Subject: Robot vacuum with a self-emptying dock

Hello,

We sell floor care under our own brand and want a robot vacuum that also wipes hard floors, with a dock that charges it and empties it. Our buyers are older couples and allergy sufferers who don't want to touch dust. We plan 100,000 sets a year, at a factory cost of €150 a set or less.

The robot must fit under furniture: at most 360 mm across and 110 mm high. The dock may be 300 mm wide, 200 mm deep and 360 mm high, and with the robot parked the pair may take 500 mm from front to back. Cord and soft bristles don't count. Robot and dock together: under 7 kg.

It must clean room by room, also in the dark, at 0.25 m/s or more, and cross 15 mm door thresholds. We advertise 6,000 Pa of suction and 4.5 hours on a charge in the quiet setting; recharging may take 6 hours. The robot needs room for 200 ml of dust and 250 ml of usable water. The dock must store 2 litres of dust, and nobody should touch it when throwing it away.

The dock runs on 230 V through our stock two-core cord, which has an IEC 60320 C17 connector, so there is no earth. The set must pass IEC 60335-2-2.

A contract moulder and assembler of small appliances will build it. Their moulds have two halves and side slides, but no lifters or collapsing cores. Assembly is by hand with changing staff, so a lead must not fit the wrong socket.

Regards,
Product management, floor care

## Design

## What the thresholds, the clock and the dust ask for

I allot 3.3 kg to the robot and 2.8 kg to the dock, 6.1 kg in all. With a full tank the robot weighs 3.6 kg.

- **Threshold.** A wheel of 34 mm radius on a 15 mm step has a lever of √(34² − 19²) = 28 mm. If the two wheels carry everything, each needs 17.7 N × 28 mm = 0.50 N·m.
- **Energy.** 4.5 h from a 75 Wh pack allows 16.7 W on average. I budget 16 W.
- **Emptying.** I assume 20 m/s to lift hair up a 27 mm bore: 11.5 l/s. At 8 kPa that is 92 W of air power.
- **Dock lid.** If the blower's suction reaches 16 kPa, 0.028 m² of lid carries 450 N.

## Main choices

| Question | Taken | What loses, and why |
|---|---|---|
| Where the tower stands | Over the robot's tail, from 123 mm up | Behind the robot, the same tower makes the pair 506 mm deep. It would have to lose 6 mm of depth just to fit. |
| What moves the dust | A 650 W blower in the dock | The robot's own fan takes 50 W, and the air alone needs 92 W. |
| What drives that blower | A universal motor on 230 V, behind a relay | A low-voltage motor needs a 650 W supply. The cost aim rules it out; the dock keeps a 24 W supply for charging. |
| Where dust is stored | A 2.4 l fleece bag | A bin has to be tipped out, and the user meets the dust. |
| How it finds its way | A laser scanner in a turret | A camera needs light. The turret adds 20 mm to the 77 mm deck, and 97 mm still fits. |

## Wheels that climb, and a nose that stays down

Each wheel has a 12 V brushed motor and three spur stages: 12:48, 12:48 and 12:44, or 58.7 to 1. At 83 rpm the 68 mm wheel makes 0.30 m/s. The motor gives 12 V / 586 rad/s = 0.02 N·m per ampere. At the 1 A limit, with about 82 % a stage, that is 0.66 N·m at the wheel. I rate the peak at 0.6, against the 0.50 needed.

The last tooth pair then carries 0.6 / 0.0154 = 39 N. Over 4.2 mm of face at module 0.7 that is about 44 MPa in the nylon pinion (form factor 0.3). This is high for damp nylon.

The gear case is also the trailing arm. It pivots 62 mm ahead of the axle and drops 24°, which lowers the wheel 26 mm. A 12 N spring acts 37 mm above the pivot and gives 12 × 37 / 62 = 7 N at the wheel. The robot's weight exceeds that, so the arm normally rests on its upper stop. The axle's bush begins 2.5 mm from the tyre's mid-plane, which keeps bending small.

Bin and tank sit behind the axle, where they pull out at the tail. The battery therefore goes in the nose. A steel bar of 15 × 15 × 120 mm adds 0.21 kg there. The caster's legs are sloped, so they lift the nose until its 10 mm radius roller can climb.

## From the floor to the bag

The 40 mm roller turns at 1,250 rpm in a frame that can sink 3 mm and rise 4 mm. Two skids let the floor bend blades and bristles by 1 mm. A silicone bellows joins this moving frame to the fixed bin. A side brush feeds dirt in from beyond the rim.

The bin's dirty side measures 10,100 mm² × 25 mm, about 250 ml. Air leaves through a pleated filter to the 6,000 Pa fan. Its impeller runs at 38,000 rpm, or 92 m/s at the rim.

At the tail a silicone flap shuts a 36 × 13 mm port. In the dock a soft silicone cup meets the robot's skin round this port, and the suction draws the flap open.

The lid of the bag chamber has eight ribs and settles on five seats round the chamber and on the shell in front. A 24 mm strip at 16 kPa carries 0.38 N/mm. Over 135 mm that gives 870 N·mm and about 25 MPa at the rib's edge. As a simple beam it would bow about 3 mm. Two switches in series let the blower run only with the lid shut and a bag in place.

## Water under the dust

The tank forms the lower half of the bin unit: 15,200 mm² × 19.7 mm, about 290 ml after baffles and bosses. A hood over the valve is open only in the lowest 1 mm above the floor, so about 15 ml stays behind. The mop cloth is 5 mm thick in 4 mm of room, which presses it on the floor.

## Pieces and how they are made

At this volume steel moulds pay for nearly everything. With no lifters, each snap hook needs a window beside or under it, through which the mould forms its barb. Edges where the halves shut on each other lean 3°.

| Pieces | Material | Process |
|---|---|---|
| Chassis, shells, roller frame, bin, tank | ABS | Injection moulding |
| Dock housings, bag chamber | ABS V0 | Injection moulding |
| Blower case | PP V0 | Injection moulding |
| Wheel arms and their gear covers, turret cap | PC-ABS | Injection moulding |
| Roller's gear cover, caster fork | PA6 | Injection moulding |
| Gears | Acetal against PA6 | Injection moulding |
| Dark windows | PC | Injection moulding |
| Tyres; side brush hub | TPE; TPU | Moulded over hub; over tufts |
| Seals, bellows, key pad | Silicone | Pressed |
| Blower mounts, roller blades | EPDM | Pressed |
| Filters in the dock, flat gaskets | Foam | Die cut |
| Air tubes, roller tube | ABS | Extruded and sawn |
| Pins, axles | Cold-heading steel | Headed, knurled |
| Contacts; charge plates | Phosphor bronze; brass | Stamped, nickel plated |

Bought: motors, fan, blower, scanner, pump, battery, sensors, switches, sintered bushes, bin filter, bags, supply, relay and mains inlet. One first gear serves both wheels and the roller, which saves a mould.

## Leads and plugs

Plugs on each board differ in series or pin count. With equal plugs, a swap of left and right would show only in a test drive. The left wheel's plug therefore has nine pins against eight on the right, and the left sensors' plug eight against six. In the dock, the lid switch's plug has four pins and the bag switch's two. The added pins stay empty, and left and right leads are separate parts. Leads to the moving arms and roller frame have slack. The battery slides on to blades and has no plug. In the dock, mains cores are double insulated and keep to the back of the base.

## Assembly and service

Wheel modules, roller module, bin and caster are built on benches. The caster goes into the chassis from below and the wheel and roller modules from above, followed by fan, pump, counterweight, board and scanner. The top shell's leads are plugged in before it is lowered; eight screws from below hold it. Battery, roller, guard, side brush, bin and mop go in last, so all of them come out without opening the shell. In the dock, four long screws clamp base, pedestal and tower together.

## Check against the brief

| Target | Verdict |
|---|---|
| Robot 360 across, 110 high | Met: 328 mm over the side brush's arms, 326 mm without them; 97 mm high |
| Dock 300 × 200 × 360 | Met: 267 × 179 × 326 mm |
| Pair 500 deep | Met: 449 mm |
| Under 7 kg | Budgeted at 6.1 kg; to be confirmed by adding up the pieces |
| Room by room, in the dark | Scanner needs no light; mapping to be tested |
| 0.25 m/s | Met: 0.30 m/s |
| 15 mm threshold | Torque suffices, but a square step stops the roller guard: with the caster up, its ski's tip is 9 + 15 × 29 / 119 = 12.7 mm high, 14 mm with the frame fully raised, and meets the step before the wheels. Ski and pan must be higher there; grip and nose to be tested |
| 6,000 Pa | Not shown: the fan's rating is just 6,000 Pa, with nothing over for leaks; to be tested in the robot |
| 4.5 h quiet | 75 / 16 = 4.7 h with a fresh pack; the 16 W must be broken down by drive, then tested |
| Recharge in 6 h | 5.2 Ah at about 1.2 A is 4.3 h plus the taper; to be tested |
| 200 ml dust, 250 ml water | Met: about 250 and 275 ml |
| 2 l in the dock, untouched | Volume met: 2.4 l bag, held by its card. Untouched missed: the card's hole has no shutter, and 2 l stand 2 / 2.4 × 110 = 92 mm deep, above the hole's lower edge at 58 mm. Clean removal is still to be tested |
| Dock empties, mop wipes | Not shown: the blower's curve must give 11.5 l/s at 8 kPa; both to be tested |
| 230 V, C17 cord | Met: C18 inlet |
| IEC 60335-2-2 | To be tested as class II, for want of an earth; insulation round the blower's steel motor has to be worked out first |
| €150 | Not costed, quotes are needed; served by the mains blower, brushed drives and the shared gear |
| 100,000 a year, simple moulds | Met: two halves and slides |
| No lead fits the wrong socket | Missed for the mains cores: the inlet's two equal blades take either, and nothing keeps the blower's two from being swapped; met for the plugs on the boards, which all differ in series or pin count |

Weak spots that stay open:

- With mop on and tank and bin full, I estimate the centre of mass only 3 mm ahead of the axle. That leaves about 1 N on the caster. The nose needs a heavier bar.
- The nylon pinion is highly stressed on a threshold. It must get a wider face or a stronger material.
- The dock's lid bows under full suction. Stiffer ribs are due, unless the gasket proves to follow the bow.
- At full suction the fan alone empties the battery in 1.5 h. The brief sets no time for this, so I have to ask whether it is enough.

## An open bag and mains cores that can be swapped

- **Bag.** Its card needs a shutter that closes before the card starts to rise, because the hole soon slides off the seal. This makes each bag dearer, and the rails may need more room. What moves the shutter, and how it closes through dust that lies in the hole, has still to be worked out.
- **Mains cores.** They need a shared housing that fits the inlet only one way round. It must also catch each terminal, or the blades push the terminals out at its back. The catches have to suit a terminal that is still to be chosen. Such a housing can't pass the 9 mm hole in the blower's case, so the blower's two cores need a keyed joint of their own.

The model below still has the open card and the loose mains cores. Both hold up its release, because the brief rules out both touching dust and swapping leads. So do the low ski and pan, because the brief asks for 15 mm thresholds.

design.py (build123d, millimetres) builds the pieces and their assembly, and ends with product, the parts list, where each made piece names the folder of its shop programs. Its other words: bodies: what moves as one, the first standing still; joins: how the copies of a body hold; joints: a tree, each at 0 in the pose drawn; stops: copies that meet at the end of a range; couples: gears, screws, belts and cables; followers: pushed along until they touch; rolls: how it runs on the floor; springs: their two ends; cables: drawn only; order: each copy with the way it comes from, and how far; show: about six seconds of the product at work; along: threaded on before the wire is fixed; bends: pressed aside as the other moves; limbs: a latch, tab or flap that bends as part of its piece; yearly: how many are made in a year; spec: the ratings, loads, sizes and flows of such a product; drives: what moves each axis. Part 1 of 5:

FILE: design.py
"""Robot vacuum with mop and laser scanner, standing tail first in its self-emptying dock. The robot faces -y; its left is +x."""
import math
from functools import cache

from build123d import *


SIDES = (1, -1)  # left, right
WALL, THIN, STOUT, DRAFT = 2.2, 1.8, 3, 0.6  # the pan and the dock's large mouldings have stout walls
ROOT, THIN_ROOT, STOUT_ROOT, RIB_ROOT = WALL / 2, THIN / 2, STOUT / 2, 0.5  # radii of the inside corners
SHUT = 3  # the lean of an edge along which the mould's halves shut on each other
BIG_PILOT, BIG_CLEAR = 2.3, 3.3  # thread-forming screws 2.9
SMALL_PILOT, SMALL_CLEAR = 1.7, 2.5  # thread-forming screws 2.2

# Body
R_BODY, Z_TOP = 162.5, 97
Z_PANEL, Z_DECK, Z_CEILING = 77, 75, 72.2
R_PANEL_FRONT, R_PANEL_REAR, Y_SHELL, Z_SKIRT = 141, 154, 21, 17
VENT_LEVELS, VENT_FROM, VENT_TO, VENT_HIGH = (39, 45.5, 52, 58.5), 47, 104, 3
KEYS, KEY_PAD, KEY_PITCH = (0, -106), (42, 16), 22
TURRET, R_TURRET, R_POSTS, POST_ANGLES = (0, -38), 36, 33.8, (-90, 30, 150)
Z_EYE = (79.5, 89.5)  # the scanner's slit
PANEL_PEGS = [(0, 100), (90, 112), (-90, 112), (70, -70), (-80, -35)]
Z_KEY_BOARD, KEY_BOARD, KEY_SCREW_X, KEY_PLUG, BOARD = 68, (72, 24), 31.5, (29, 8), 1.6

# Bumper
Z_BUMPER, Y_BUMPER_END, R_BUMPER_IN, R_FLANGE, BUMP = 22.8, 16.3, 159.6, 145, 4
Z_WINDOW, Z_STEP, Y_WINDOW_END, Y_FIELD_END, R_WINDOW_IN, STRIP_AHEAD = (34, 63.5), 41.5, -17, -30, 160.6, 2
Z_LEAF, Y_LEAF, LEAF_HALF, LEAF_T, LEAF_SCREWS = 40, -152.9, 42, 0.3, [(7, -141), (-7, -141)]
LEAF_TAB, LEAF_TIP, LEAF_EDGES, LEAF_RADIUS = 11, 7, (6.5, 15.5), 2
LEAF_ROOT, LEAF_SWEEP, LEAF_FREE, LEAF_CURL = 12, 2.5, 1.5, 30  # each arm is bent further than it sits: 0.9 N on the bumper at rest
BUMP_SWITCH_ANGLES, R_BUMP_SWITCH, Z_BUMP_SWITCH, BUMP_SWITCH_SKEW = (-60, -120), 149.5, 29, 7
BUMP_RIB_ANGLES = (-45, -68, -112, -135)

# Chassis
Z_PAN, Z_RIM, R_FLAT, R_RIM, R_TAIL, Y_TAIL = 11, 21.5, 124, 159.5, 157.5, 52
Z_FLOOR, PAN_BLEND, R_ROOF = Z_PAN + STOUT, 12, 3
R_NOSE_WALL, Z_NOSE_WALL, Z_RIBS = 149, 48, 22
TAB_POST, END_POST, Z_POST = (70, -116), (149, 29), 64
SHELL_POSTS = [(s * x, y) for x, y in (TAB_POST, (79, -53), END_POST, (84, 122)) for s in SIDES]
BATTERY, BAY, Z_BAY = (0, -78), (136, 40), 53
DOOR_SCREWS, Z_DOOR_SCREW = [(45, -104.5), (-45, -104.5), (0, -51.5)], 13.4
BATTERY_SOCKET, Z_SOCKET, SOCKET_CUT, BLADE_PITCH, PACK = (56, -64), 60, (17, 8), 4, (133, 37)
WEIGHT, Z_WEIGHT, WEIGHT_BAR, X_WEIGHT_SCREW, WEIGHT_HOLE = (0, -108), 31.5, (120, 15), 30, 3.4
Z_BOARD, Z_LASER, BOARD_HALF, BOARD_Y, BOARD_CORNER = 58, 60, 63, (-128, -73), 14
BOARD_SCREWS = [(s * x, y) for x, y in ((54, -79), (35, -120)) for s in SIDES]
PLUGS = {"battery": (41, -84), "fan": (26, -77), "roller": (12.5, -77), "laser": (-0.5, -77), "presence": (-13, -77), "tail": (-26, -77), "pump": (-42, -77), "left wheel": (59, -92),
         "right wheel": (-59, -93), "keys": (59, -108), "brush": (-59, -107), "left sensors": (46, -111.5), "right sensors": (-46, -113), "nose": (-52.5, -113)}
JST = {"PH": (2, 8), "EH": (2.5, 8.1), "ZH": (1.5, 5.6), "SH": (1, 6.3)}  # pitch and mated height of each series
# Series and pins of each plug, in the robot and in the dock. No two on one board are alike
PLUG_KINDS = {"left wheel": ("PH", 9), "right wheel": ("PH", 8), "fan": ("PH", 6), "tail": ("PH", 5), "roller": ("PH", 4), "brush": ("PH", 2), "laser": ("ZH", 7),
              "left sensors": ("ZH", 8), "right sensors": ("ZH", 6), "nose": ("ZH", 5), "presence": ("ZH", 4), "pump": ("ZH", 2), "keys": ("SH", 4),
              "supply": ("PH", 2), "relay": ("PH", 3), "contacts": ("EH", 2), "lid": ("ZH", 4), "bag": ("ZH", 2), "lamp": ("ZH", 3)}
LASER_SCREWS = [(28, -65), (-28, -65), (-52, -62), (41, -45)]
DROP_ANGLES, R_DROP, Z_DROP, SENSOR_EAR = (-35.5, -71, -109, -144.5), 141, 26, 9
NOSE_SENSORS, R_NOSE_SENSOR, Z_NOSE_SENSOR = (-90, -146), 140.5, 53.5  # dock receiver, wall sensor
TAIL_SENSORS, R_TAIL_SENSOR, Z_TAIL_SENSOR = (85, 95), 158.5, 68
PLATE_ANGLES, PLATE_WIDE, PLATE_HIGH, PLATE_T, Z_PLATE, R_PLATE_SCREW = (78.2, 101.8), 14, 5.5, 0.4, 67.5, 154

# Caster and side brush
CASTER, TRAIL, R_CASTER, Z_CUP, Z_STEM = (0, -125), 6, 10, 29, 42
STEM_GROOVE = (18.95, 19.6)  # from under its head
BRUSH, R_BRUSH, BRUSH_ANGLE = (-95, -97), 73, 187
Z_BRUSH_MOTOR, Z_BRUSH_END, BRUSH_EAR, BRUSH_EAR_ANGLES = 23, 6.4, 16.5, (15, 85)

# Gear cases, measured along their axes from the motor's seat
PLATE, LEVEL_A, LEVEL_B, CASE_JOINT, CASE_IN, CASE_OUT, CASE_WALL = 2, (2.3, 6.9), (7.3, 11.5), 8, 11.7, 13.5, 1.6
PINION, SHIFT, WEB, FIRST_GEAR_THICK = 12, 0.3, 2, 4.4  # with all end play taken up, the first gear still clears the next
R_GATE, R_AXLE_GATE, GATE_DIMPLE, GATE_TRACK = 6, 10, 0.6, (2.6, 0.4)  # a gear's gate is sunk, and runs over a shallow track in the case, so that its vestige can't rub
STAGES = ((0.5, 48), (0.6, 48), (0.7, 44))  # module and teeth of each wheel: 58.7 to 1
IDLER, SOCKET = 38, 26  # the roller's train shares the first gear: 8.7 to 1
GEAR_PIN, AXLE_D, AXLE_END_D, HUB_SEAT, BUSH_SEAT = 2, 4.96, 4.4, (-17, -8.3), 7.95

# Wheel modules, as (y, z)
R_WHEEL, TYRE_WIDE, R_HUB, X_TYRE, X_ARM, LUGS = 34, 18, 29, 103.5, 123, 20
AXLE, PIVOT, WHEEL_MOTOR, FIRST_GEAR_ANGLE, DROP = (0, R_WHEEL), (-62, 28), (-46, 47), -48, 24
HORN, TAIL, ANCHOR, X_SPRING, SPRING_SLOT = (-56, 65), (19, 62), (14.2, 65), 131.5, 6.4
HORN_RIB = 5.4  # it ends short of the spring's coils
WELL_X, WELL_Y, Z_WELL, Z_WELL_TOP, WELL_WALL = (97, 140), (-69.5, 39), 23, 71.8, 2.4
WELL_SCREWS = [(91, -66), (146, -6), (133, 45)]
WHEEL_SWITCH = (91.5, -42.5, 21)

# Roller module, as (y, z)
ROLLER, R_ROLLER, ROLLER_HALF, R_CHAMBER = (5, 20), 20, 75, 21.5
FLOAT_PIVOT, FLOAT, X_FLOAT_ARM, Z_FLOAT_ARM, X_SADDLE = (-45, 20), (-3.4, 4.6), 57.5, 15.5, 63  # the roller sinks 3 and rises 4
SWEEP = 1
ROLLER_MOTOR, ROLLER_GEAR_ANGLE, X_ROLLER_CASE = (-12, 54), -21, 77.5
Z_FRAME, Z_GUARD, X_FRAME_END, X_HOOK, Z_HOOD = 14.5, 4, -79, 40, 63
Y_HOOD, MOUTH, SOCKET_BUSH = 19.5, 16.2, (4.04, 7, 4)
THROAT, Y_THROAT, Z_THROAT, THROAT_SPIGOT = (52, 17), 41.4, 50.5, (1.2, 3.2)
FOLDS, FOLD_PITCH, FOLD_WIDE, FOLD_DEEP, FOLD_SKIN = 3, 4, 2.4, 4.8, 0.55

# Bin, tank, fan and pump
BIN_HALF, Y_BIN, Y_BULKHEAD, Z_TANK, Z_BIN, Z_BIN_LID = 72, 44, 37, 14.1, 35.6, 62.4
PORT, Z_PORT, Y_PORT, Z_SILL = (36, 13), 50, 152, 40
FLAP_LAP, FLAP_T, FLAP_HINGE, FLAP_STUDS = 1.5, 2.5, (54.3, 56), [(s * 12, 58) for s in SIDES]
FILLER, X_LATCH, Y_LATCH, NOTCH, Z_NOTCH = (-58, 127), 52, 134, 22, 45
Y_ROOM, FUNNEL, Z_SPIGOT, SPIGOT = 130, ((36, 20), 104), 60, (2.2, 3.4)
FILTER_X, FILTER_GAP, FILTER_FOAM, PLEATS = (40, 62), 1.4, 2, 31
LID_CLIP, LID_CLIP_X, LID_CLIP_Y, LATCH_TAB = (8.5, 7, 1.2, 0.7), 48, 137, 9
FAN, R_FAN, Z_FAN, Z_DUCT, OUTLET = (104.5, 69), 29, (19, 40), (42, 62), (36, 16)
DUCT_SCREWS, FAN_OUTLET_ANGLE, Y_FAN_WALL = [(138, 62), (102, 106)], 70, 38.3
X_DUCT_END, DUCT_RIB_PITCH = FAN[0] + 18, 26
PUMP, PUMP_EAR, PUMP_OUTLET, Z_PUMP_INLET, Z_PUMP_EAR, DRIP = (-105, 78), 20, (11, 11), 20, 21, (-82, 65)
PICKUP, PICKUP_WALL, PICKUP_MOUTH = (10.6, 4), 1.3, 1
BIN_MAGNET, MOP_MAGNET, BIN_SENSOR, Z_HALL = (-65, 51), (-130, 70), (-78.5, 49), 19.5

# Mop
R_MOP, Y_MOP, Z_MOP, Z_MOP_RIM = 161, 54, 4, 16.5
CLOTH = 5  # thicker than the room under its plate, so that the robot presses it on the floor
X_MOP_CLIP, Y_MOP_CLIP, Z_MOP_CATCH = 85, 102, 19
MOP_TAPE, MOP_TAPES = (100, 20, 1), [(62, 82), (-62, 82), (0, 132)]

# Dock
DOCK_HALF, DOCK_FRONT, DOCK_BACK, DOCK_WAIST, R_DOCK_SIDE, R_DOCK_CORNERS = 133.5, 106, 283, 198, 320, (36, 18)
Z_PEDESTAL, Z_TOWER, Z_TOWER_TOP, Z_LID = 118, 123, 314, (314.6, 326)
GRIP, GRIP_DEEP, LIGHT, Z_LIGHT = 83, 9, (15, 3), 129
Y_HOLLOW, R_HOLLOW, Z_GLOSS, Y_GLOSS, GLOSS = 180, 320, 56, 215, 1.6
Z_FOOT, R_FOOT, FOOT_PAD, FOOT_TOE = 33, 170, (117, 163), (104.5, 144)
X_CONTACT, Z_CONTACT, CONTACT_BLOCK, Y_BLOCK = 33, 70, (21, 10), 166.3
CONTACT_STROKE, Y_CONTACT_RIB, STEM_SEAT = (-3, 2), 191, (2.2, 9)  # out and in from where the docked robot holds it
CONTACT_T, CONTACT_WIDE, CONTACT_TAIL, CONTACT_SLOT, CONTACT_BEND = 0.3, 5, 4, 7, 38
DOCK_VENTS, DOCK_VENT_PITCH, Z_DOCK_VENT, Y_DOCK_VENT = 14, 4.6, 27, 262
Z_BASE, BASE_POSTS = 3, [(s * x, y) for x, y in ((116, 178), (108, 262)) for s in SIDES]
DOCK_FEET = [(s * x, y) for x, y in ((104, 168), (88, 268)) for s in SIDES]
CHAMBER_HALF, CHAMBER_Y, Z_CHAMBER, Z_FLANGE, Z_CHAMBER_TOP = 116, (116, 240.3), 200, 303, 318
CHAMBER_POSTS = [(s * 98, 132) for s in SIDES] + [(-98, 224), (-20, 224)]
BLOWER, Z_BLOWER_CASE, Z_BLOWER = (70, 220), 72, 82
CAGE, CAGE_SIZE, PLENUM, CAGE_FOAM, CAGE_HIGH, BAG_RIB = (70, 206), (63, 55), 5, 5, 16, 4  # round the blower's intake
CAGE_RIBS = [(-21, -19, 1), (-7, -19, 20), (7, -19, 20), (21, -19, 1)]  # x, and from y to y
LID_GROOVE, Z_LID_GROOVE, LIP, BAG_SWITCH = (7.4, 9.2), 320.4, 1.4, (0, 232.6, 207.5)
LIP_LIFT = 0.6
LID_RIBS, LID_RIB_PITCH, LID_RIB = 8, 24, (1.7, 5.5)
X_LID_SEATS, Y_LID_SEAT, LID_SEAT, LID_SEAT_GAP = (-45, 0, 45), 212, (2, 5), 0.2  # along the chamber's back, and on each side
Y_RISER, Z_BAG_INLET, DUCT_D, DUCT_WALL, ELBOW_LEG, ELBOW_SOCKET = 261, 280, 30, 1.5, 24, 8
Z_RAIL = Z_BAG_INLET + 20
HINGE, X_HINGE, LID_OPEN, LID_SWITCH = (276.5, 317), 75, 100, (-123, 198, 310.5)
MAGNETS, Z_MAGNET = [(s * 122.3, 150) for s in SIDES], 319
DOCK_BOARD_AT, DOCK_BOARD, Z_DOCK_BOARD = (-14, 224), (76, 38), 82
BEAM_PITCH, BEAM_SLIT, BEAM_REACH, Z_BEAMS = 7, 2, 20, (72, 85)
DOCK_PLUGS = {"supply": (22, 15), "relay": (-24, 15), "contacts": (34, 0), "lid": (11.5, 15), "bag": (-12, 15), "lamp": (-2, 15)}  # on its board
LEAD_HOLE = (-60, 240)
SHELL_GATE, PEDESTAL_GATE, SPRUE_POCKET = (0, 200), (0, 220), (10, 0.8)  # tower and pedestal each have a pocket for the other's sprue mark
SUPPLY, SUPPLY_SIZE, RELAY, Z_MODULES = (-62, 226), (76, 51), (72, 222), 11
X_INLET, Y_INLET, Z_INLET, INLET_CUT = 40, 282.4, 24, (27.5, 32)  # IEC 60320 inlet with fuse drawer


# ---------------------------------------------------------------- places

def polar(r, angle, about=(0, 0)):
    return about[0] + r * math.cos(math.radians(angle)), about[1] + r * math.sin(math.radians(angle))


def bearing_to(a, b):
    return math.degrees(math.atan2(b[1] - a[1], b[0] - a[0]))


def swung(point, about, angle):
    return polar(math.dist(point, about), bearing_to(about, point) + angle, about)


def between(a, to_a, b, to_b):
    """The point at these distances from a and b, to the left of the line from a to b."""
    d = math.dist(a, b)
    return polar(to_a, bearing_to(a, b) + math.degrees(math.acos((to_a**2 + d**2 - to_b**2) / (2 * to_a * d))), a)


def meshed(driver, driven, angle, teeth, driven_teeth):
    """The angle at which a gear stands when its driver stands at this one."""
    line = bearing_to(driver, driven)
    return line + 180 + 180 / driven_teeth - (angle - line) * teeth / driven_teeth


def across(side, x, at=(0, 0), angle=0):
    """A piece with its axis pointing outward along x, at (y, z) on that side."""
    return Location(Plane((side * x, *at), x_dir=(0, *polar(1, angle)), z_dir=(side, 0, 0)))


def radial(r, angle, z):
    """A piece on a circle round the robot's centre, its own +y pointing outward."""
    return Location((*polar(r, angle), z), (0, 0, angle - 90))


def upright(at, z, angle=0):
    return Location((*at, z), (0, 0, angle))


def inverted(at, z):
    return Location((*at, z), (180, 0, 0))


def facing(y, x=0, z=0):
    """A plane whose normal points to -y; its axes are x and z."""
    return Plane((x, y, z), x_dir=(1, 0, 0), z_dir=(0, -1, 0))


def corners(at, size, inset):
    return [(at[0] + a * (size[0] / 2 - inset), at[1] + b * (size[1] / 2 - inset)) for a in SIDES for b in SIDES]


CENTRES = [m * (PINION + teeth) / 2 for m, teeth in STAGES]
FIRST_GEAR = polar(CENTRES[0], FIRST_GEAR_ANGLE, WHEEL_MOTOR)
SECOND_GEAR = between(FIRST_GEAR, CENTRES[1], AXLE, CENTRES[2])
WHEEL_CASE = [(WHEEL_MOTOR, 13.5), (FIRST_GEAR, 15), (AXLE, 18.5), (SECOND_GEAR, 17.5)]
WHEEL_EARS = [(WHEEL_MOTOR, 13.5, 185), (AXLE, 18.5, 62), ((-20, 34), 16, -98)]
ROLLER_GEAR = polar(CENTRES[0], ROLLER_GEAR_ANGLE, ROLLER_MOTOR)
ROLLER_IDLER = between(ROLLER_GEAR, STAGES[1][0] * (PINION + IDLER) / 2, ROLLER, STAGES[1][0] * (IDLER + SOCKET) / 2)
ROLLER_CASE = [(ROLLER_MOTOR, 13.5), (ROLLER, 11.5), (ROLLER_IDLER, 14.5), (ROLLER_GEAR, 15)]
ROLLER_EARS = [((-4, 36), 12.5, 205), (ROLLER, 11.5, -35), (ROLLER_GEAR, 15, 38)]
CAP_POSTS = [polar(R_POSTS, a, TURRET) for a in POST_ANGLES]
WEIGHT_SCREWS = [(WEIGHT[0] + s * X_WEIGHT_SCREW, WEIGHT[1]) for s in SIDES]
KEY_SCREWS = [(s * KEY_SCREW_X, KEYS[1]) for s in SIDES]
BRUSH_SCREWS = [polar(BRUSH_EAR, a, BRUSH) for a in BRUSH_EAR_ANGLES]
PUMP_SCREWS = [(PUMP[0], PUMP[1] + s * PUMP_EAR) for s in SIDES]
SADDLE_SCREWS = [(s * X_SADDLE, FLOAT_PIVOT[0] + 6) for s in SIDES]
DOCK_BOARD_SCREWS = corners(DOCK_BOARD_AT, DOCK_BOARD, 4)
SUPPLY_SCREWS = corners(SUPPLY, SUPPLY_SIZE, 3.5)
RELAY_SCREWS = [(RELAY[0], RELAY[1] + s * 24) for s in SIDES]
BUMP_SWITCHES = [radial(R_BUMP_SWITCH, a, Z_BUMP_SWITCH) * Rot(0, 0, BUMP_SWITCH_SKEW) for a in BUMP_SWITCH_ANGLES]
SWITCH_SCREWS, SWITCH_PEGS = ([tuple((at * Pos(s * 3.25, 0)).position)[:2] for at in BUMP_SWITCHES] for s in SIDES)
HALL_SENSORS = [upright(BIN_SENSOR, Z_HALL, -90), upright(MOP_MAGNET, Z_HALL)]
HALL_SCREWS = [tuple((at * Pos(0, -SENSOR_EAR)).position)[:2] for at in HALL_SENSORS]
LASER_MOTOR, Z_BELT, R_LASER_PULLEY, R_MOTOR_PULLEY, BELT = (-48, -38), 67.8, 28.5, 3.5, 2


# ---------------------------------------------------------------- outlines

def rect(x0, x1, y0, y1, r=0):
    with BuildSketch() as s:
        with Locations(((x0 + x1) / 2, (y0 + y1) / 2)):
            RectangleRounded(abs(x1 - x0), abs(y1 - y0), r) if r else Rectangle(abs(x1 - x0), abs(y1 - y0))
    return s.sketch


def tile(wide, high, r=0, at=(0, 0)):
    return rect(at[0] - wide / 2, at[0] + wide / 2, at[1] - high / 2, at[1] + high / 2, r)


def disc(d, at=(0, 0), bore=0):
    with BuildSketch() as s:
        with Locations(at):
            Circle(d / 2)
            if bore:
                Circle(bore / 2, mode=Mode.SUBTRACT)
    return s.sketch


def oval(long, wide, at=(0, 0)):
    with BuildSketch() as s:
        with Locations(at):
            SlotOverall(long, wide)
    return s.sketch


def shape(points):
    area = sum(a[0] * b[1] - a[1] * b[0] for a, b in zip(points, points[1:] + points[:1]))
    with BuildSketch() as s:
        Polygon(*(points if area > 0 else points[::-1]), align=None)
    return s.sketch


def hull(circles, inset=0):
    """The outline of a band round these (centre, radius), listed anticlockwise."""
    turns = [bearing_to(a, b) - math.degrees(math.acos((r - q) / math.dist(a, b))) for (a, r), (b, q) in zip(circles, circles[1:] + circles[:1])]
    with BuildSketch() as s:
        with BuildLine():
            for k, (centre, r) in enumerate(circles):
                start, sweep, (after, q) = turns[k - 1], (turns[k] - turns[k - 1]) % 360, circles[(k + 1) % len(circles)]
                ThreePointArc(*(polar(r - inset, start + sweep * t, centre) for t in (0, 0.5, 1)))
                Line(polar(r - inset, turns[k], centre), polar(q - inset, turns[k], after))
        make_face()
    return s.sketch


def link(a, b, d, d_b=None):
    return hull([(a, d / 2), (b, (d_b or d) / 2)])


def strip(points, thick, r):
    """The edge of a bent strip along these points of its middle; r is the inside radius."""
    with BuildSketch() as s:
        with BuildLine() as line:
            FilletPolyline(*points, radius=r + thick / 2)
        trace(line.line, line_width=thick)
    return s.sketch


def gear(module, teeth, shift):
    """Involute teeth of 20 degrees with a backlash of 0.16 module a pair; a tooth points along x."""
    pressure, pitch = math.radians(20), module * teeth / 2
    base, tip, root = pitch * math.cos(pressure), pitch + module * (1 + shift), pitch - module * (1.25 - shift)
    involute = lambda a: math.tan(a) - a
    half = lambda r: math.degrees((math.pi / 2 + 2 * shift * math.tan(pressure) - 0.08) / teeth + involute(pressure) - involute(math.acos(min(base / r, 1))))
    flank = (root, pitch + module * shift, tip)
    edges = []
    for a in (360 * k / teeth for k in range(teeth)):
        edges += [Edge.make_three_point_arc(*(polar(r, a + way * half(r)) for r in flank)) for way in SIDES]
        edges += [Edge.make_line(polar(tip, a - half(tip)), polar(tip, a + half(tip))), Edge.make_line(polar(root, a + half(root)), polar(root, a + 360 / teeth - half(root)))]
    return Face(Wire(edges))


# ---------------------------------------------------------------- features

def prism(sketch, z0, z1, draft=DRAFT, on=Plane.XY):
    """The sketch, true to size at z0, drawn to z1 and narrowing by the draft on its way."""
    solids = []
    for face in sketch.faces():
        solid = Solid.extrude(face.moved(Location((0, 0, z0))), (0, 0, z1 - z0))
        if draft:
            walls = [f for f in solid.faces() if abs(f.normal_at().Z) < 0.5]
            solid = solid.draft(walls, Plane((0, 0, z0), z_dir=(0, 0, z1 - z0)), draft)
        solids.append(solid.moved(Location(on)))
    return solids[0] if len(solids) == 1 else Compound(solids)


def rod(at, d, z0, z1, draft=0, on=Plane.XY):
    """A round post, d across at z1 and thicker toward z0 by the draft."""
    high, plane = abs(z1 - z0), Plane((*at, z0), z_dir=(0, 0, z1 - z0))
    solid = Solid.make_cone(d / 2 + high * math.tan(math.radians(draft)), d / 2, high, plane) if draft else Solid.make_cylinder(d / 2, high, plane)
    return solid.moved(Location(on))


def brick(x0, x1, y0, y1, z0, z1):
    return Solid.make_box(abs(x1 - x0), abs(y1 - y0), abs(z1 - z0), Plane((min(x0, x1), min(y0, y1), min(z0, z1))))


def spun(profile, at=(0, 0), start=90):
    """The (r, z) profile revolved about an upright axis."""
    face = Face(Wire.make_polygon([(*polar(r, start), z) for r, z in profile]))
    return Solid.revolve(face, 360, Axis.Z).moved(Location((*at, 0)))


def rounded(solid, z, r):
    """The solid with its edges at this height rounded."""
    return solid.fillet(r, solid.edges().filter_by_position(Axis.Z, z - 0.01, z + 0.01)) if r else solid


def rooted(solid, floor, r=ROOT):
    """A wall or post and the floor that it stands on, with its root rounded."""
    both = floor.fuse(solid)
    return both.fillet(r, new_edges(floor, solid, combined=both))


def cut(*solids):
    add([s for solid in solids for s in solid.solids()], mode=Mode.SUBTRACT)


def join(*solids):
    add([s for solid in solids for s in solid.solids()])


def pad(sketch, z0, z1, draft=DRAFT, on=Plane.XY):
    join(prism(sketch, z0, z1, draft, on))


def pocket(sketch, z0, z1, draft=DRAFT, on=Plane.XY):
    cut(prism(sketch, z0, z1, draft, on))


def hollow(sketch, z0, z1, r, draft=DRAFT):
    """A pocket whose floor, at z1, meets its walls in this radius."""
    cut(*(rounded(solid, z1, r) for solid in prism(sketch, z0, z1, draft).solids()))


def bosses(points, d, z0, z1, draft=DRAFT):
    join(*(rod(at, d, z0, z1, draft) for at in points))


def holes(points, d, z0, z1, draft=0):
    cut(*(rod(at, d, z0, z1, draft) for at in points))


def pilots(points, d, z0, z1):
    """Cored holes for thread-forming screws, d across at half their depth."""
    holes(points, d - abs(z1 - z0) * math.tan(math.radians(DRAFT)), z0, z1, DRAFT)


def turn(profile, at=(0, 0)):
    join(spun(profile, at))


def clip(length, wide, thick, barb):
    """A tapered cantilever along +z with its face on y = 0. Its barb points to +y, leads in at 27 degrees and lets go at 45."""
    top = length + 0.4 + 2 * barb
    side = shape([(-thick, -1), (0, -1), (0, length - barb), (barb, length), (barb, length + 0.4), (0, top), (top / 80 - thick, top)])
    return prism(side, -wide, wide, 0, Plane.YZ) & prism(tile(wide, 12), -1, top, SHUT)


def clip_window(length, wide, barb, depth, reach=1.2):
    """The opening through which the mould forms the barb's underside. Its sides lie flush with the clip's, and all three lean."""
    lean = math.tan(math.radians(SHUT))
    side = shape([(0, -depth), (reach + (depth + length) * lean, -depth), (reach, length), (barb, length), (0, length - barb)])
    return prism(side, -wide, wide, 0, Plane.YZ) & prism(tile(wide + 2 * (depth - 1) * lean, 12), -depth, length + 1, SHUT)


def other_hand(part, plane):
    with BuildPart() as p:
        add(part)
        mirror(about=plane, mode=Mode.REPLACE)
    return p.part


# ---------------------------------------------------------------- the robot's skin

def deck_outline(front, rear, y):
    return disc(2 * front) + (disc(2 * rear) & rect(-200, 200, y, 200))


def side_vents(side):
    """Four vent slots behind the bumper's end, drawn out along x."""
    on = Plane((side * 170, 0, 0), x_dir=(0, 1, 0), z_dir=(side, 0, 0))
    return [prism(oval(VENT_TO - VENT_FROM, VENT_HIGH + 0.5, ((VENT_FROM + VENT_TO) / 2, side * z)), 0, -52, on=on) for z in VENT_LEVELS]


def bumper_place():
    return prism(rect(-200, 200, -200, Y_SHELL) - disc(2 * R_PANEL_FRONT), 80, 10)


def skirt_edge(z):
    """The x of the inner edge of the gussets at the skirt's ends"""
    return math.sqrt((R_BODY - WALL) ** 2 - Y_SHELL**2) - 0.2 - (z - Z_SKIRT) * math.tan(math.radians(SHUT))


def skirt_gussets():
    section = lambda s: shape([(s * x, z) for x, z in ((skirt_edge(Z_SKIRT), Z_SKIRT), (160, Z_SKIRT), (159.4, Z_CEILING + 0.3), (skirt_edge(Z_CEILING + 0.3), Z_CEILING + 0.3))])
    return [prism(section(s), -5, 5, 0, facing(Y_SHELL)) & prism(rect(-200, 200, 0, Y_SHELL + THIN + 0.4), Z_DECK, Z_SKIRT) for s in SIDES]


def doorway(top=Z_BIN_LID + THIN + 0.6):
    return prism(rect(-BIN_HALF - 1.2, BIN_HALF + 1.2, 130, 200), 10, top)


def tail_notches():
    """The bin's doorway, and over it the notches for the charge plates and the dock receivers"""
    return [doorway(),
            *(prism(tile(PLATE_WIDE + 0.6, 8), 60, Z_PLATE + 0.3).moved(radial(R_BODY - 1, a, 0)) for a in PLATE_ANGLES),
            *(prism(tile(10.8, 8), 60, Z_TAIL_SENSOR + 3.8).moved(radial(R_BODY - 1, a, 0)) for a in TAIL_SENSORS)]


def duct_rib(y):
    """It holds the fan duct down on the fan's gasket, and its nose backs the duct against the bin"""
    top, low, x0, x1 = Z_CEILING + 1, Z_DUCT[1] + 0.1, BIN_HALF + 12, X_DUCT_END + 5
    side = shape([(x0 - 1, top), (x0 - 1, low), (X_DUCT_END - 0.1, low), (X_DUCT_END, low - 3), (X_DUCT_END + 2, low - 7), (x1 + 1, low - 7), (x1 + 1, top)])
    return prism(side, -5, 5, 0, facing(y)) & prism(rect(x0, x1, y - 0.8, y + 0.8), top, low - 8)


def make_top_shell():
    with BuildPart() as p:
        shoulder = Z_CEILING - 0.8
        section = [(0, Z_DECK), (R_PANEL_REAR + 0.3, Z_DECK), (R_PANEL_REAR + 0.4, Z_PANEL), (155.6, Z_PANEL), (160.6, 75), (161.9, 73.2), (R_BODY, Z_SKIRT),
                   (R_BODY - WALL, Z_SKIRT), (159.7, shoulder), (157.5, Z_CEILING), (0, Z_CEILING)]
        join(rounded(spun(section), shoulder, STOUT_ROOT))
        join(*skirt_gussets())
        cut(bumper_place())
        pad(disc(2 * R_PANEL_FRONT - 0.6, bore=2 * R_PANEL_FRONT - 4) & rect(-200, 200, -200, -76), Z_CEILING + 1, 68)  # lip behind the bumper's gap
        cut(*tail_notches(), *(vent for side in SIDES for vent in side_vents(side)))
        for x in (-62, -22, 22, 38):  # ribs that keep the bin down
            pad(tile(1.4, 96, at=(x, 92)), Z_CEILING + 1, Z_BIN_LID + THIN + 0.6)
        for y in (60, 90, 120):
            pad(tile(150, 1.3, at=(0, y)), Z_CEILING + 1, 69)
        y, z = swung((Y_HOOD - 0.5, Z_HOOD), FLOAT_PIVOT, FLOAT[1])
        pad(tile(30, 2, at=(0, y)), Z_CEILING + 1, z)  # upper stop of the roller frame
        pad(tile(THROAT[0], 2, at=(0, Y_BULKHEAD + 1.7)), Z_CEILING + 1, Z_THROAT + THROAT[1] / 2 + 2.2)  # shuts the throat's collar into the bulkhead
        y, x = END_POST[1], BIN_HALF + 2  # these close the walls round the fan's quarter, but for a gap for its leads
        for wall in (rect(x - 0.8, x + 0.8, Y_FAN_WALL - 0.8, 142.5), rect(x + 12, WELL_X[0] + 0.4, Y_FAN_WALL - 0.8, Y_FAN_WALL + 0.8), rect(WELL_X[1] + 0.1, 158, y - 0.8, y + 0.8)):
            pad(wall, Z_CEILING + 1, Z_POST + 0.3)
        pad(rect(154.8, 158.2, y + 1.6, y + 3.8), Z_CEILING + 1, Z_RIM + 0.5)
        join(*(duct_rib(FAN[1] + side * DUCT_RIB_PITCH / 2) for side in SIDES))
        bosses(SHELL_POSTS, 6.2, Z_CEILING + 1, Z_POST)
        for side in SIDES:  # shoulders over the bumper's tabs
            pad(tile(12, 1.6, at=(side * TAB_POST[0], TAB_POST[1] + 1)), Z_CEILING + 1, Z_POST + 2.5)
            pad(rect(side * END_POST[0] - 0.8, side * END_POST[0] + 0.8, Y_BUMPER_END + 1.2, END_POST[1]), Z_CEILING + 0.3, Z_POST + 2.5)
        pilots(SHELL_POSTS, BIG_PILOT, Z_POST, Z_CEILING + 0.6)
        mounts = [(KEY_SCREWS, Z_KEY_BOARD), ([polar(R_PLATE_SCREW, a) for a in PLATE_ANGLES], Z_PLATE),
                  ([polar(R_NOSE_SENSOR - SENSOR_EAR, a) for a in NOSE_SENSORS], Z_NOSE_SENSOR), ([polar(R_TAIL_SENSOR - SENSOR_EAR, a) for a in TAIL_SENSORS], Z_TAIL_SENSOR)]
        for points, z in mounts:
            bosses(points, 4.6, Z_CEILING + 1, z)
            pilots(points, SMALL_PILOT, z, Z_DECK - 0.9)
        holes([TURRET], 62, 70, 80)
        holes(CAP_POSTS, SMALL_CLEAR, 70, 80)
        holes(PANEL_PEGS[:1], 3.3, 70, 80)  # one peg locates the panel; the others have room
        holes(PANEL_PEGS[1:], 4, 70, 80)
        pocket(oval(KEY_PAD[0] + 0.6, KEY_PAD[1] + 0.6, KEYS), 70, 80, 0)
    return p.part


def make_top_panel():
    with BuildPart() as p:
        with BuildSketch() as outline:
            add(deck_outline(R_PANEL_FRONT, R_PANEL_REAR, Y_SHELL + 0.3))
            fillet(outline.vertices().filter_by(lambda v: abs(v.Y - Y_SHELL) < 1), 3)
        pad(outline.sketch, Z_DECK, Z_PANEL, 0)
        chamfer(p.edges().group_by(Axis.Z)[-1], 0.4)
        holes([TURRET], 2 * R_TURRET + 5.8, 70, 80)
        pocket(oval(KEY_PAD[0] + 0.6, KEY_PAD[1] + 0.6, KEYS), 70, 80, 0)
        bosses(PANEL_PEGS, 2.9, Z_DECK + 1, Z_CEILING - 0.4, 2)
    return p.part


def make_turret_cap():
    low, high = Z_EYE
    with BuildPart() as p:
        with BuildSketch(Plane.XZ) as section:
            with BuildLine():
                ThreePointArc((0, Z_TOP), (R_TURRET / 2, Z_TOP - 0.2), (R_TURRET - 0.1, Z_TOP - 0.8))
                Polyline((R_TURRET - 0.1, Z_TOP - 0.8), (R_TURRET, high), (R_TURRET - THIN, high), (R_TURRET - THIN - 0.1, Z_TOP - 2.4), (0, Z_TOP - 2), (0, Z_TOP))
            make_face()
            fillet(section.vertices().filter_by(lambda v: v.X > R_TURRET - 1 and v.Y > high + 1), 1)
            fillet(section.vertices().filter_by(lambda v: 1 < v.X < R_TURRET - THIN and high + 1 < v.Y < Z_TOP - 2), THIN_ROOT)
        revolve(axis=Axis.Z)
        turn([(R_TURRET + 0.3, Z_DECK), (R_TURRET + 2.7, Z_DECK), (R_TURRET + 2.6, low - 1.5), (R_TURRET + 1.5, low), (R_TURRET + 0.4, low)])
        posts = [polar(R_POSTS, a) for a in POST_ANGLES]
        bosses(posts, 3.9, Z_TOP - 2, Z_DECK)
        section = shape([(-2, Z_DECK), (1, Z_DECK), (1, low - 0.1), (0.5, low - 0.1), (0.1, high), (-0.5, high + 1), (-2, high + 1)])
        tie = prism(section, -3, 3, 0, Plane.YZ) & prism(tile(3.4, 20), high + 1, Z_DECK)
        for angle in POST_ANGLES:  # each post is flush with the cap, and tied to the collar
            join(tie.moved(radial(R_TURRET, angle, 0)))
        pilots(posts, SMALL_PILOT, Z_DECK, Z_DECK + 12)
    return p.part


def make_key_pad():
    long, wide = KEY_PAD
    with BuildPart() as p:
        pad(oval(long, wide), Z_CEILING, Z_PANEL + 0.8, 1)
        fillet(p.edges().group_by(Axis.Z)[-1], 0.6)
        pad(oval(long + 5, wide + 5), Z_KEY_BOARD, Z_CEILING, 1)  # skirt, clamped between board and deck
        pocket(oval(long + 1.6, wide + 1.6), Z_KEY_BOARD, Z_CEILING - 1.2, 1)
        pocket(oval(long - 3.4, wide - 3.4), Z_KEY_BOARD, Z_PANEL - 1.4, 1)
        keys = [(s * KEY_PITCH / 2, 0) for s in SIDES]
        bosses(keys, 3.5, Z_PANEL - 1, Z_KEY_BOARD + 1.75, 1)  # plungers over the switches
        for key in keys:
            cut(rod(key, 8, Z_PANEL + 0.8, Z_PANEL + 0.5, 45))  # finger dimples
    return p.part


def window_field(grow=0):
    """The window's outline as seen from the side, drawn right across the robot."""
    low, high = Z_WINDOW
    return prism(rect(-200, Y_WINDOW_END + grow, low - grow, high + grow, 4), -200, 200, 0, Plane.YZ)


def window_seat():
    return window_field(0.2) - rod((0, 0), 2 * R_WINDOW_IN - 0.1, 0, 80)


def bumper_slit():
    return brick(-200, 200, -200, Y_FIELD_END - 4, Z_STEP + 2, Z_WINDOW[1] - 3)


def bumper_ends():
    return prism(rect(-200, 200, Y_BUMPER_END, 200), Z_BUMPER - 1, 80)


def tab_plan(side):
    x, y = TAB_POST
    return prism(rect(side * x - 6.8, side * x + 6.8, -150, y + 8.8, 3), Z_POST, Z_TOP, -SHUT)


def make_bumper():
    x, y = TAB_POST
    with BuildPart() as p:
        shoulder = Z_CEILING + 0.2
        section = [(R_BUMPER_IN, Z_BUMPER), (161.7, Z_BUMPER), (R_BODY, Z_BUMPER + 1.2), (161.9, 73.2), (160.6, 74.8), (152, 76.4), (R_FLANGE, Z_PANEL),
                   (R_FLANGE, Z_PANEL - WALL), (151.7, 74.2), (159.05, shoulder)]
        join(rounded(spun(section), shoulder, STOUT_ROOT))
        cut(bumper_ends(), window_seat(), bumper_slit())
        tabs = spun([(110, Z_POST + 0.1), (R_FLANGE + 2, Z_POST + 0.1), (R_FLANGE + 2.2, 75.5), (R_FLANGE + 0.2, 75.5), (R_FLANGE, Z_POST + 2.2), (110, Z_POST + 2.2)])
        tabs = tabs.fillet(ROOT, tabs.edges().filter_by(GeomType.CIRCLE).filter_by(lambda e: abs(e.radius - R_FLANGE) < 0.1))
        for side in SIDES:  # slotted tabs that slide on the shell's bosses
            join(tabs & tab_plan(side))
            fillet(p.edges(Select.NEW).filter_by(GeomType.CIRCLE).sort_by(SortBy.RADIUS)[-1], ROOT)
            pocket(tile(7, 6.4 + BUMP, 3, (side * x, y - BUMP / 2)), 60, 70, 0)
            # a tab at each end slides between a rib of the chassis and one of the shell, so that the bumper can't tip
            web = spun([(151.8, Z_POST + 0.1), (R_BUMPER_IN + 0.8, Z_POST + 0.1), (R_BUMPER_IN + 0.8, 73), (151.6, 75)])
            join((web & prism(rect(side * 140, side * 170, Y_BUMPER_END - 1.6, Y_BUMPER_END + 2), 76, Z_POST)) - bumper_ends())
            join(prism(rect(side * (R_FLANGE + 0.8), side * 155, Z_POST + 0.1, Z_POST + 2.2), -Y_BUMPER_END, BUMP + 3.6 - END_POST[1], on=facing(0)) & bumper_ends())
    return p.part


def make_bumper_window():
    low, high = Z_WINDOW
    with BuildPart() as p:
        turn([(R_WINDOW_IN, low), (162.4, low + 0.15), (162, high - 0.25), (R_WINDOW_IN, high)])
        cut(brick(-200, 200, -200, Y_FIELD_END, Z_STEP, 70) - rod((0, 0), 2 * 161.8, 0, 80))  # the polished field lies a little lower than its frame
        rubbing_strip = spun([(150, low + 0.6), (160.6, low + 0.6), (161.9, Z_STEP - 1), (161.5, Z_STEP - 0.1), (150, Z_STEP - 0.1)], (0, -STRIP_AHEAD))
        join(rubbing_strip - rod((0, 0), 2 * R_WINDOW_IN + 1, 0, 80))  # it stands proud at the nose, and runs out toward the sides
        add(window_field(0.05), mode=Mode.INTERSECT)
    return p.part


def mop_outline(inset=0):
    with BuildSketch() as s:
        add(disc(2 * (R_MOP - inset)) & rect(-200, 200, Y_MOP + inset, 200))
        fillet(s.vertices().group_by(Axis.Y)[0], 6 - min(inset, 2))
    return s.sketch


def mop_clips():
    """Each clip and its window"""
    base = Z_MOP + THIN
    length, places = Z_MOP_CATCH + 0.6 - base, [upright((s * X_MOP_CLIP, Y_MOP_CLIP), base, -90 * s) for s in SIDES]
    return [(clip(length, 8, 1.5, 0.7).moved(at), clip_window(length, 8, 0.7, THIN + 1).moved(at)) for at in places]


def make_mop_plate():
    top = Z_MOP + THIN
    with BuildPart() as p:
        pad(mop_outline(), Z_MOP, Z_MOP_RIM)
        hollow(mop_outline(2), Z_MOP_RIM + 1, top, THIN_ROOT)
        cut(rod((0, 0), 2 * R_TAIL + 1, Z_PAN - 0.1, 30), brick(-BIN_HALF - 2, BIN_HALF + 2, 100, 170, Z_TANK - 0.5, 30))
        for y in (DRIP[1] - 4, DRIP[1] + 4):  # the gutter that spreads the water
            pad(tile(240, 1.2, at=(0, y)), top - 1, Z_PAN)
        for x in (-119.4, 119.4):
            pad(tile(1.2, 8, at=(x, DRIP[1])), top - 1, Z_PAN)
        for x, y in ((-100, 116), (-60, 140), (-20, 150), (20, 150), (60, 140), (100, 116)):
            pad(rect(x - 0.6, x + 0.6, DRIP[1] + 4, y), top - 1, Z_PAN)
        for at in MOP_TAPES:  # the tape is sunk in the sole
            pad(tile(MOP_TAPE[0] + 4.6, MOP_TAPE[1] + 4.6, 4, at), top - 1, CLOTH + MOP_TAPE[2] + THIN, 0)
            pocket(tile(MOP_TAPE[0] + 1, MOP_TAPE[1] + 1, 2.2, at), Z_MOP, CLOTH + MOP_TAPE[2], 0)
        bosses([MOP_MAGNET], 8.6, top - 1, Z_PAN - 0.2)  # for the magnet that tells the robot that the mop is on
        holes([MOP_MAGNET], 6.1, Z_PAN, top)
        holes([(x, DRIP[1]) for x in (-100, -50, 0, 50, 100)], 1.6, 0, 8)
        for hook, window in mop_clips():
            cut(window)
            join(hook)
    return p.part


def make_mop_cloth():
    with BuildPart() as p:
        pad(mop_outline(8), 0, CLOTH, 0)
    return p.part


def make_brush_hub():
    with BuildPart() as p:
        turn([(0, 3.5), (9, 3.5), (12, 6), (12, 10.3), (0, 10.3)])
        with PolarLocations(0, 3):
            add(rod((0, 7.2), 5.6, 9, 30, on=Plane.YZ))
        pocket(disc(20, bore=9), 10.4, 6.4, 2)
        bosses([(0, 0)], 8.4, 9, 15)
        pocket(disc(5) & tile(4, 6), 15.1, 6, 0)  # drive flats
        holes([(0, 0)], 6.4, 3, Z_BRUSH_END)
        with PolarLocations(0, 3):
            add(rod((0, 7.2), 3, 21, 31, on=Plane.YZ), mode=Mode.SUBTRACT)
    return p.part


def make_bristle_tuft():
    """Round in the hub's socket, then fanned out."""
    rows = [(29, 7.2, 2.7, 2.6), (40, 6, 3.6, 2.8), (52, 3.2, 4.4, 2.4), (63, 1.3, 5.6, 2), (R_BRUSH, 0.8, 7.4, 1.6)]
    with BuildPart() as p:
        for x, z, wide, high in rows:
            with BuildSketch(Plane((x, 0, z), x_dir=(0, 1, 0), z_dir=(1, 0, 0))):
                Ellipse(wide / 2, high / 2)
        loft()
        join(rod((0, 7.2), 3, 21, 30, on=Plane.YZ))
    return p.part


# ---------------------------------------------------------------- the dock's skin

def dock_outline(inset=0):
    with BuildSketch() as s:
        add(rect(-200, 200, DOCK_FRONT + inset, DOCK_BACK - inset))
        for side in SIDES:
            with Locations(Location((side * (DOCK_HALF - R_DOCK_SIDE), DOCK_WAIST), 90)):
                Circle(R_DOCK_SIDE - inset, mode=Mode.INTERSECT)
        fillet(s.vertices().group_by(Axis.Y)[0], R_DOCK_CORNERS[0] - inset)
        fillet(s.vertices().group_by(Axis.Y)[-1], R_DOCK_CORNERS[1] - inset)
    return s.sketch


def pedestal_outline(inset=0):
    with BuildSketch() as s:
        add(dock_outline(inset + 0.6) - disc(2 * (R_HOLLOW + inset), (0, Y_HOLLOW - R_HOLLOW)))
        fillet(s.vertices().group_by(Axis.Y)[0], 15 - inset)
    return s.sketch


def foot_outline(inset=0):
    with BuildSketch() as s:
        add(rect(-131.8 + inset, 131.8 - inset, 136 + inset, 192 - inset, 3))
        add(rect(-131.8 + inset, 131.8 - inset, 136 + inset, 300, 46 - inset), mode=Mode.INTERSECT)
        add(disc(2 * (R_FOOT + inset)), mode=Mode.SUBTRACT)
    return s.sketch


def foot_slope(inset=0):
    """As (y, z): it falls to the toe over two blends."""
    with BuildSketch() as s:
        add(shape([(130, -1), (200, -1), (200, Z_FOOT - inset), (176, Z_FOOT - inset), (153 + inset / 2, 23 - inset), (143 + inset / 2, 10.5 - inset), (130, 7 - inset)]))
        fillet(s.vertices().filter_by(lambda v: 150 < v.X < 180), 30 - inset)
    return s.sketch


@cache
def pedestal_body(inset=0, root=0):
    """The pedestal as a solid, this far inside its skin; with an inset it runs out at the bottom. root rounds the tops of foot and neck."""
    low = 0.5 if inset else 1
    body = prism(pedestal_outline(inset), low, Z_PEDESTAL - inset) - prism(rect(-200, 200, 0, Y_GLOSS + 0.7 + inset), Z_TOWER, Z_GLOSS - inset)
    foot = prism(foot_outline(inset), low, Z_FOOT + 1) & prism(foot_slope(inset), -200, 200, 0, Plane.YZ)
    if root:
        foot = foot.fillet(root, [edge for edge in foot.edges() if edge.bounding_box().min.Z > low + 1 and edge.geom_type != GeomType.LINE])
    pads = [rounded(rod((s * FOOT_PAD[0], FOOT_PAD[1]), 32 - 2 * inset, low, 7 - inset, 2), 7 - inset, root) for s in SIDES]
    ribs = [(9, low), (8.9, 3.6), (8.4, 4.2), (8.3, 6.6), (7.8, 7.2), (7.7, 9.6), (7, 10.3), (0, 10.3)]
    toes = [rounded(rod(at, 16 - 2 * inset, low, 10 - inset, 3), 10 - inset, root) if inset else spun([(0, low), *ribs], at) for at in ((s * FOOT_TOE[0], FOOT_TOE[1]) for s in SIDES)]
    neck = rounded(prism(pedestal_outline(inset + GLOSS), low, Z_TOWER - inset), Z_TOWER - inset, root)
    return body.fuse(neck, foot, *pads, *toes)


def dock_vents(side):
    on = facing(DOCK_BACK + 2)
    return [prism(rect(side * 66, side * 140, z - 1.2, z + 1.2), 0, DOCK_BACK + 2 - Y_DOCK_VENT, on=on) for z in (Z_DOCK_VENT + k * DOCK_VENT_PITCH for k in range(DOCK_VENTS))]


def front_openings():
    """Sketches, seen from the front, of the holes that the contact blocks slide in, and for the emptying tube."""
    return [*(tile(CONTACT_BLOCK[0] + 0.6, CONTACT_BLOCK[1] + 0.6, 3.3, (s * X_CONTACT, Z_CONTACT)) for s in SIDES), disc(DUCT_D + 0.1, (0, Z_PORT))]


def beacon_openings():
    """A slit for the middle beam; the window of each side beam ends on that beam's axis, so that the three meet along the dock's centre line."""
    return [rect(-BEAM_SLIT / 2, BEAM_SLIT / 2, *Z_BEAMS, 0.4), *(rect(s * (BEAM_PITCH - 0.5), s * BEAM_REACH, *Z_BEAMS, 1) for s in SIDES)]


def stem_holes():
    return [rod((s * X_CONTACT, Z_CONTACT), 3.3, -5, 20, on=facing(Y_CONTACT_RIB)) for s in SIDES]


def tower_floor_holes(z0, z1):
    pocket(disc(79, BLOWER) + tile(8, 2.7, at=polar(39, 180, BLOWER)), z0, z1, 0)  # keyed for the blower's case
    holes([(0, Y_RISER)], DUCT_D + 0.6, z0, z1)
    holes([LEAD_HOLE], 12, z0, z1)  # for the leads

def inlet_cutout():
    """For the mains socket"""
    return prism(tile(*INLET_CUT, 2, (X_INLET, Z_INLET)), -25, 5, 0, facing(Y_INLET))


def make_dock_pedestal():
    under = Z_TOWER - STOUT
    with BuildPart() as p:
        join(pedestal_body())
        cut(pedestal_body(STOUT, STOUT_ROOT))
        cut(*(vent for side in SIDES for vent in dock_vents(side)))
        cut(*(prism(opening, 0, 16, 0, facing(Y_HOLLOW + 8)) for opening in (*front_openings(), *beacon_openings())))
        for side in SIDES:
            x, y = side * X_CONTACT, Y_CONTACT_RIB
            pad(rect(x - 4.5, x + 4.5, y, y + 1.8), Z_CONTACT - 6, under + 1, -DRAFT)  # seats the contact's spring and guides its stem
            pad(rect(x - 0.7, x + 0.7, Y_HOLLOW + 2.6, y + 1), Z_CONTACT + 6.5, under + 1, -DRAFT)
            x = side * BEAM_PITCH / 2
            pad(rect(x - 0.6, x + 0.6, Y_HOLLOW + 4.6, DOCK_BOARD_AT[1] - DOCK_BOARD[1] / 2 - 0.6), Z_BEAMS[0] - 1, under + 1, -DRAFT)  # vanes between the beams
        cut(*stem_holes())
        bosses(DOCK_BOARD_SCREWS, 6.4, under + 1, Z_DOCK_BOARD + 7)
        bosses(DOCK_BOARD_SCREWS, 4.6, Z_DOCK_BOARD + 7.5, Z_DOCK_BOARD)
        holes(DOCK_BOARD_SCREWS, 3.6, Z_TOWER + 1, Z_DOCK_BOARD + 8.5, DRAFT)
        pilots(DOCK_BOARD_SCREWS, SMALL_PILOT, Z_DOCK_BOARD, Z_DOCK_BOARD + 6.5)
        tower_floor_holes(under - STOUT_ROOT - 0.5, Z_TOWER + 1)
        holes([SHELL_GATE], SPRUE_POCKET[0], Z_TOWER, Z_TOWER - SPRUE_POCKET[1], 45)
        holes(BASE_POSTS, BIG_CLEAR, under - 1, Z_TOWER + 1)
        cut(inlet_cutout())
    return p.part


def make_beacon_window():
    with BuildPart() as p:
        pad(pedestal_outline(), 1, Z_PEDESTAL - 0.3)
        pocket(pedestal_outline(GLOSS - 0.05), 1, Z_TOWER)
        cut(brick(-200, 200, 0, 300, 0, Z_GLOSS + 0.1), prism(rect(-200, 200, Y_GLOSS - 0.3, 300), Z_GLOSS, Z_TOWER))
        cut(*(prism(opening, 0, 16, 0, facing(Y_HOLLOW + 8)) for opening in front_openings()))
    return p.part


def grip_outline():
    top, bottom = Z_TOWER_TOP + 1, Z_TOWER_TOP - GRIP_DEEP
    with BuildSketch() as s:
        add(shape([(-GRIP / 2, top), (3 - GRIP / 2, bottom), (GRIP / 2 - 3, bottom), (GRIP / 2, top)]))
        fillet(s.vertices().group_by(Axis.Y)[0], 6)
    return s.sketch


def lid_ledge():
    """The open lid leans on what this leaves of the rear wall"""
    z = swung((DOCK_BACK - 0.4, Z_LID[1] - 1), HINGE, -LID_OPEN)[1]
    return prism(rect(-200, 200, HINGE[0] - 3, 300), z - 0.4, 330, -SHUT)


def make_dock_shell():
    floor = Z_TOWER + STOUT
    with BuildPart() as p:
        pad(dock_outline(), Z_TOWER_TOP, Z_TOWER)
        fillet(p.edges().group_by(Axis.Z)[0], 1.2)
        hollow(dock_outline(STOUT), Z_TOWER_TOP, floor, STOUT_ROOT)
        pocket(grip_outline(), -6, 3, 0, facing(DOCK_FRONT))
        pocket(oval(*LIGHT, (0, Z_LIGHT)), -8, 3, 0, facing(DOCK_FRONT))
        cut(lid_ledge())
        bosses(BASE_POSTS, 6.5, floor - 1, floor + 8)
        pilots(BASE_POSTS, BIG_PILOT, Z_TOWER, floor + 6.5)
        bosses(CHAMBER_POSTS, 11, floor - 1, Z_CHAMBER - 8)
        fillet(p.edges(Select.NEW), STOUT_ROOT)
        holes(CHAMBER_POSTS, 7.4, Z_TOWER, Z_CHAMBER - 10, DRAFT)
        holes(CHAMBER_POSTS, BIG_CLEAR, Z_CHAMBER - 11, Z_CHAMBER)
        tower_floor_holes(Z_TOWER - 1, floor + 0.5)
        holes([PEDESTAL_GATE], SPRUE_POCKET[0], Z_TOWER, Z_TOWER + SPRUE_POCKET[1], 45)
    return p.part


def hinge_notch(side):
    """The lid's rear wall swings past the hinge's knuckle here"""
    return prism(rect(side * X_HINGE - 4.4, side * X_HINGE + 4.4, DOCK_BACK - 5.4, DOCK_BACK + 30), Z_LID[0] - 1, Z_LID[1] - STOUT, SHUT)


def make_dock_lid():
    low, top = Z_LID
    with BuildPart() as p:
        pad(dock_outline(), low, top, 1)
        fillet(p.edges().group_by(Axis.Z)[-1], 1.4)
        hollow(dock_outline(STOUT), low, top - STOUT, STOUT_ROOT, 1)
        thick, deep = LID_RIB
        for x in (LID_RIB_PITCH * (k - (LID_RIBS - 1) / 2) for k in range(LID_RIBS)):  # ribs against the blower's suction
            pad(rect(x - thick / 2, x + thick / 2, CHAMBER_Y[0] + LID_GROOVE[1] + 0.7, CHAMBER_Y[1] - LID_GROOVE[1] - 0.7), top - 1, top - STOUT - deep)
        for inset in (LID_GROOVE[0] - 1.4, LID_GROOVE[1]):  # the gasket's groove
            pad(chamber_outline(inset) - chamber_outline(inset + 1.4), top - 1, Z_LID_GROOVE, 0)
        for side in SIDES:  # hinge forks
            for x in (-5.5, 5.5):
                pad(rect(side * X_HINGE + x - 1.5, side * X_HINGE + x + 1.5, HINGE[0] - 3.5, DOCK_BACK - 1), top - 1, HINGE[1] - 3)
            cut(hinge_notch(side))
            pocket(disc(3.14, HINGE) + shape([(HINGE[0] + s * w, HINGE[1] - d) for s, w, d in ((1, 1.37, 0), (-1, 1.37, 0), (-1, 1.45, 4), (1, 1.45, 4))]),
                   side * (X_HINGE - 8), side * (X_HINGE + 8), 0, Plane.YZ)  # they clip over the pin
        for x, y in MAGNETS:
            pad(link((x, y), (1.1 * x, y), 8.4) & dock_outline(STOUT / 2), top - 1, Z_MAGNET)
        holes(MAGNETS, 6.1, Z_MAGNET, Z_MAGNET + 4)
        pad(tile(6, 1.6, at=(LID_SWITCH[0], LID_SWITCH[1] + 4)), top - 1, LID_SWITCH[2] + 6.3)  # works the lid switch
    return p.part


BLOCK_LONG = Y_CONTACT_RIB - CONTACT_STROKE[1] - Y_BLOCK


def make_contact_block():
    """A plunger whose axis points out of the dock. The contact's tail stands in the slot, and its nose lies on the rib."""
    long, (nose_x, nose_z) = BLOCK_LONG, contact_line()[2]
    with BuildPart() as p:
        pad(tile(*CONTACT_BLOCK, 3), 0, long)
        fillet(p.edges().group_by(Axis.Z)[-1], 1)
        pad(tile(1.3, 4, at=(CONTACT_SLOT + nose_x, 0)), long - 1, long + nose_z - 0.72)
        pocket(tile(CONTACT_BLOCK[0] - 3.2, CONTACT_BLOCK[1] - 3, 1.4), 0, long - 1.8)
        pad(tile(5.6, CONTACT_BLOCK[1] - 2), long - 1, long - STEM_SEAT[1])  # holds the stem, and seats the spring
        holes([(0, 0)], 2.95, long - STEM_SEAT[1], long - STEM_SEAT[0])
        pocket(tile(CONTACT_T, CONTACT_TAIL - 0.04, at=(CONTACT_SLOT, 0)), long - 3, long + 1, 0)
    return p.part


def contact_spring_ends():
    return Y_BLOCK + STEM_SEAT[1], Y_CONTACT_RIB - 0.1


def make_contact_spring():
    """0.8 N on the docked robot"""
    near, far = contact_spring_ends()
    with BuildPart() as p:
        pad(disc(5, bore=4.4), 0, far - near, 0)
    return p.part


def make_light_pipe():
    with BuildPart() as p:
        pad(oval(LIGHT[0] - 0.04, LIGHT[1] - 0.04), 0, STOUT)
        pad(oval(LIGHT[0] + 3, LIGHT[1] + 1.6, (0, 0.7)), 0, -1.5, 0)  # its flange clears the radius at the shell's floor
        bosses([(0, 0)], 5.4, -0.75, -6)  # the lamp's socket
        holes([(0, 0)], 3.1, -6, -1.5)
    return p.part


# ---------------------------------------------------------------- chassis

@cache
def pan(inset=0, top=Z_RIM, blend=0, root=0):
    """The chassis' underside as a solid up to top, this far inside its skin. The long bevel climbs thresholds; blend rounds its foot, and root the tail's."""
    r = R_RIM - 1.15 * inset
    z = Z_PAN + inset + (r - R_FLAT) * 9 / (R_RIM - R_FLAT)
    tail = prism(disc(2 * (R_TAIL - inset)) & rect(-200, 200, Y_TAIL + inset, 200), Z_PAN + inset, top, -DRAFT)
    bowl = spun([(0, Z_PAN + inset), (R_FLAT, Z_PAN + inset), (r, z), (r + 0.03, top), (0, top)], start=-90)
    return rounded(bowl, Z_PAN + inset, blend).fuse(rounded(tail, Z_PAN + inset, root))


def stand(*solids):
    """Adds walls and posts that rise from the pan, whatever its slope there."""
    join(*(solid & pan(STOUT / 2, 80) for solid in solids))


def bay_outline(grow=0):
    return tile(BAY[0] + 2 * grow, BAY[1] + 2 * grow, 3 + grow, BATTERY)


def socket_well(grow=0):
    """It rises from the bay's roof, and takes the pack's contact block."""
    return tile(SOCKET_CUT[0] + 4 + 2 * grow, SOCKET_CUT[1] + 2 + 2 * grow, 1.5 + grow, BATTERY_SOCKET)


def door_outline(grow=0):
    return tile(BAY[0] + 5 + 2 * grow, BAY[1] + 5 + 2 * grow, 5 + grow, BATTERY) + [link((x, BATTERY[1]), (x, y), 10 + 2 * grow) for x, y in DOOR_SCREWS]


def well_outline(side, inset=0):
    return rect(side * (WELL_X[0] + inset), side * (WELL_X[1] - inset), WELL_Y[0] + inset, WELL_Y[1] - inset, 4.5 - inset)
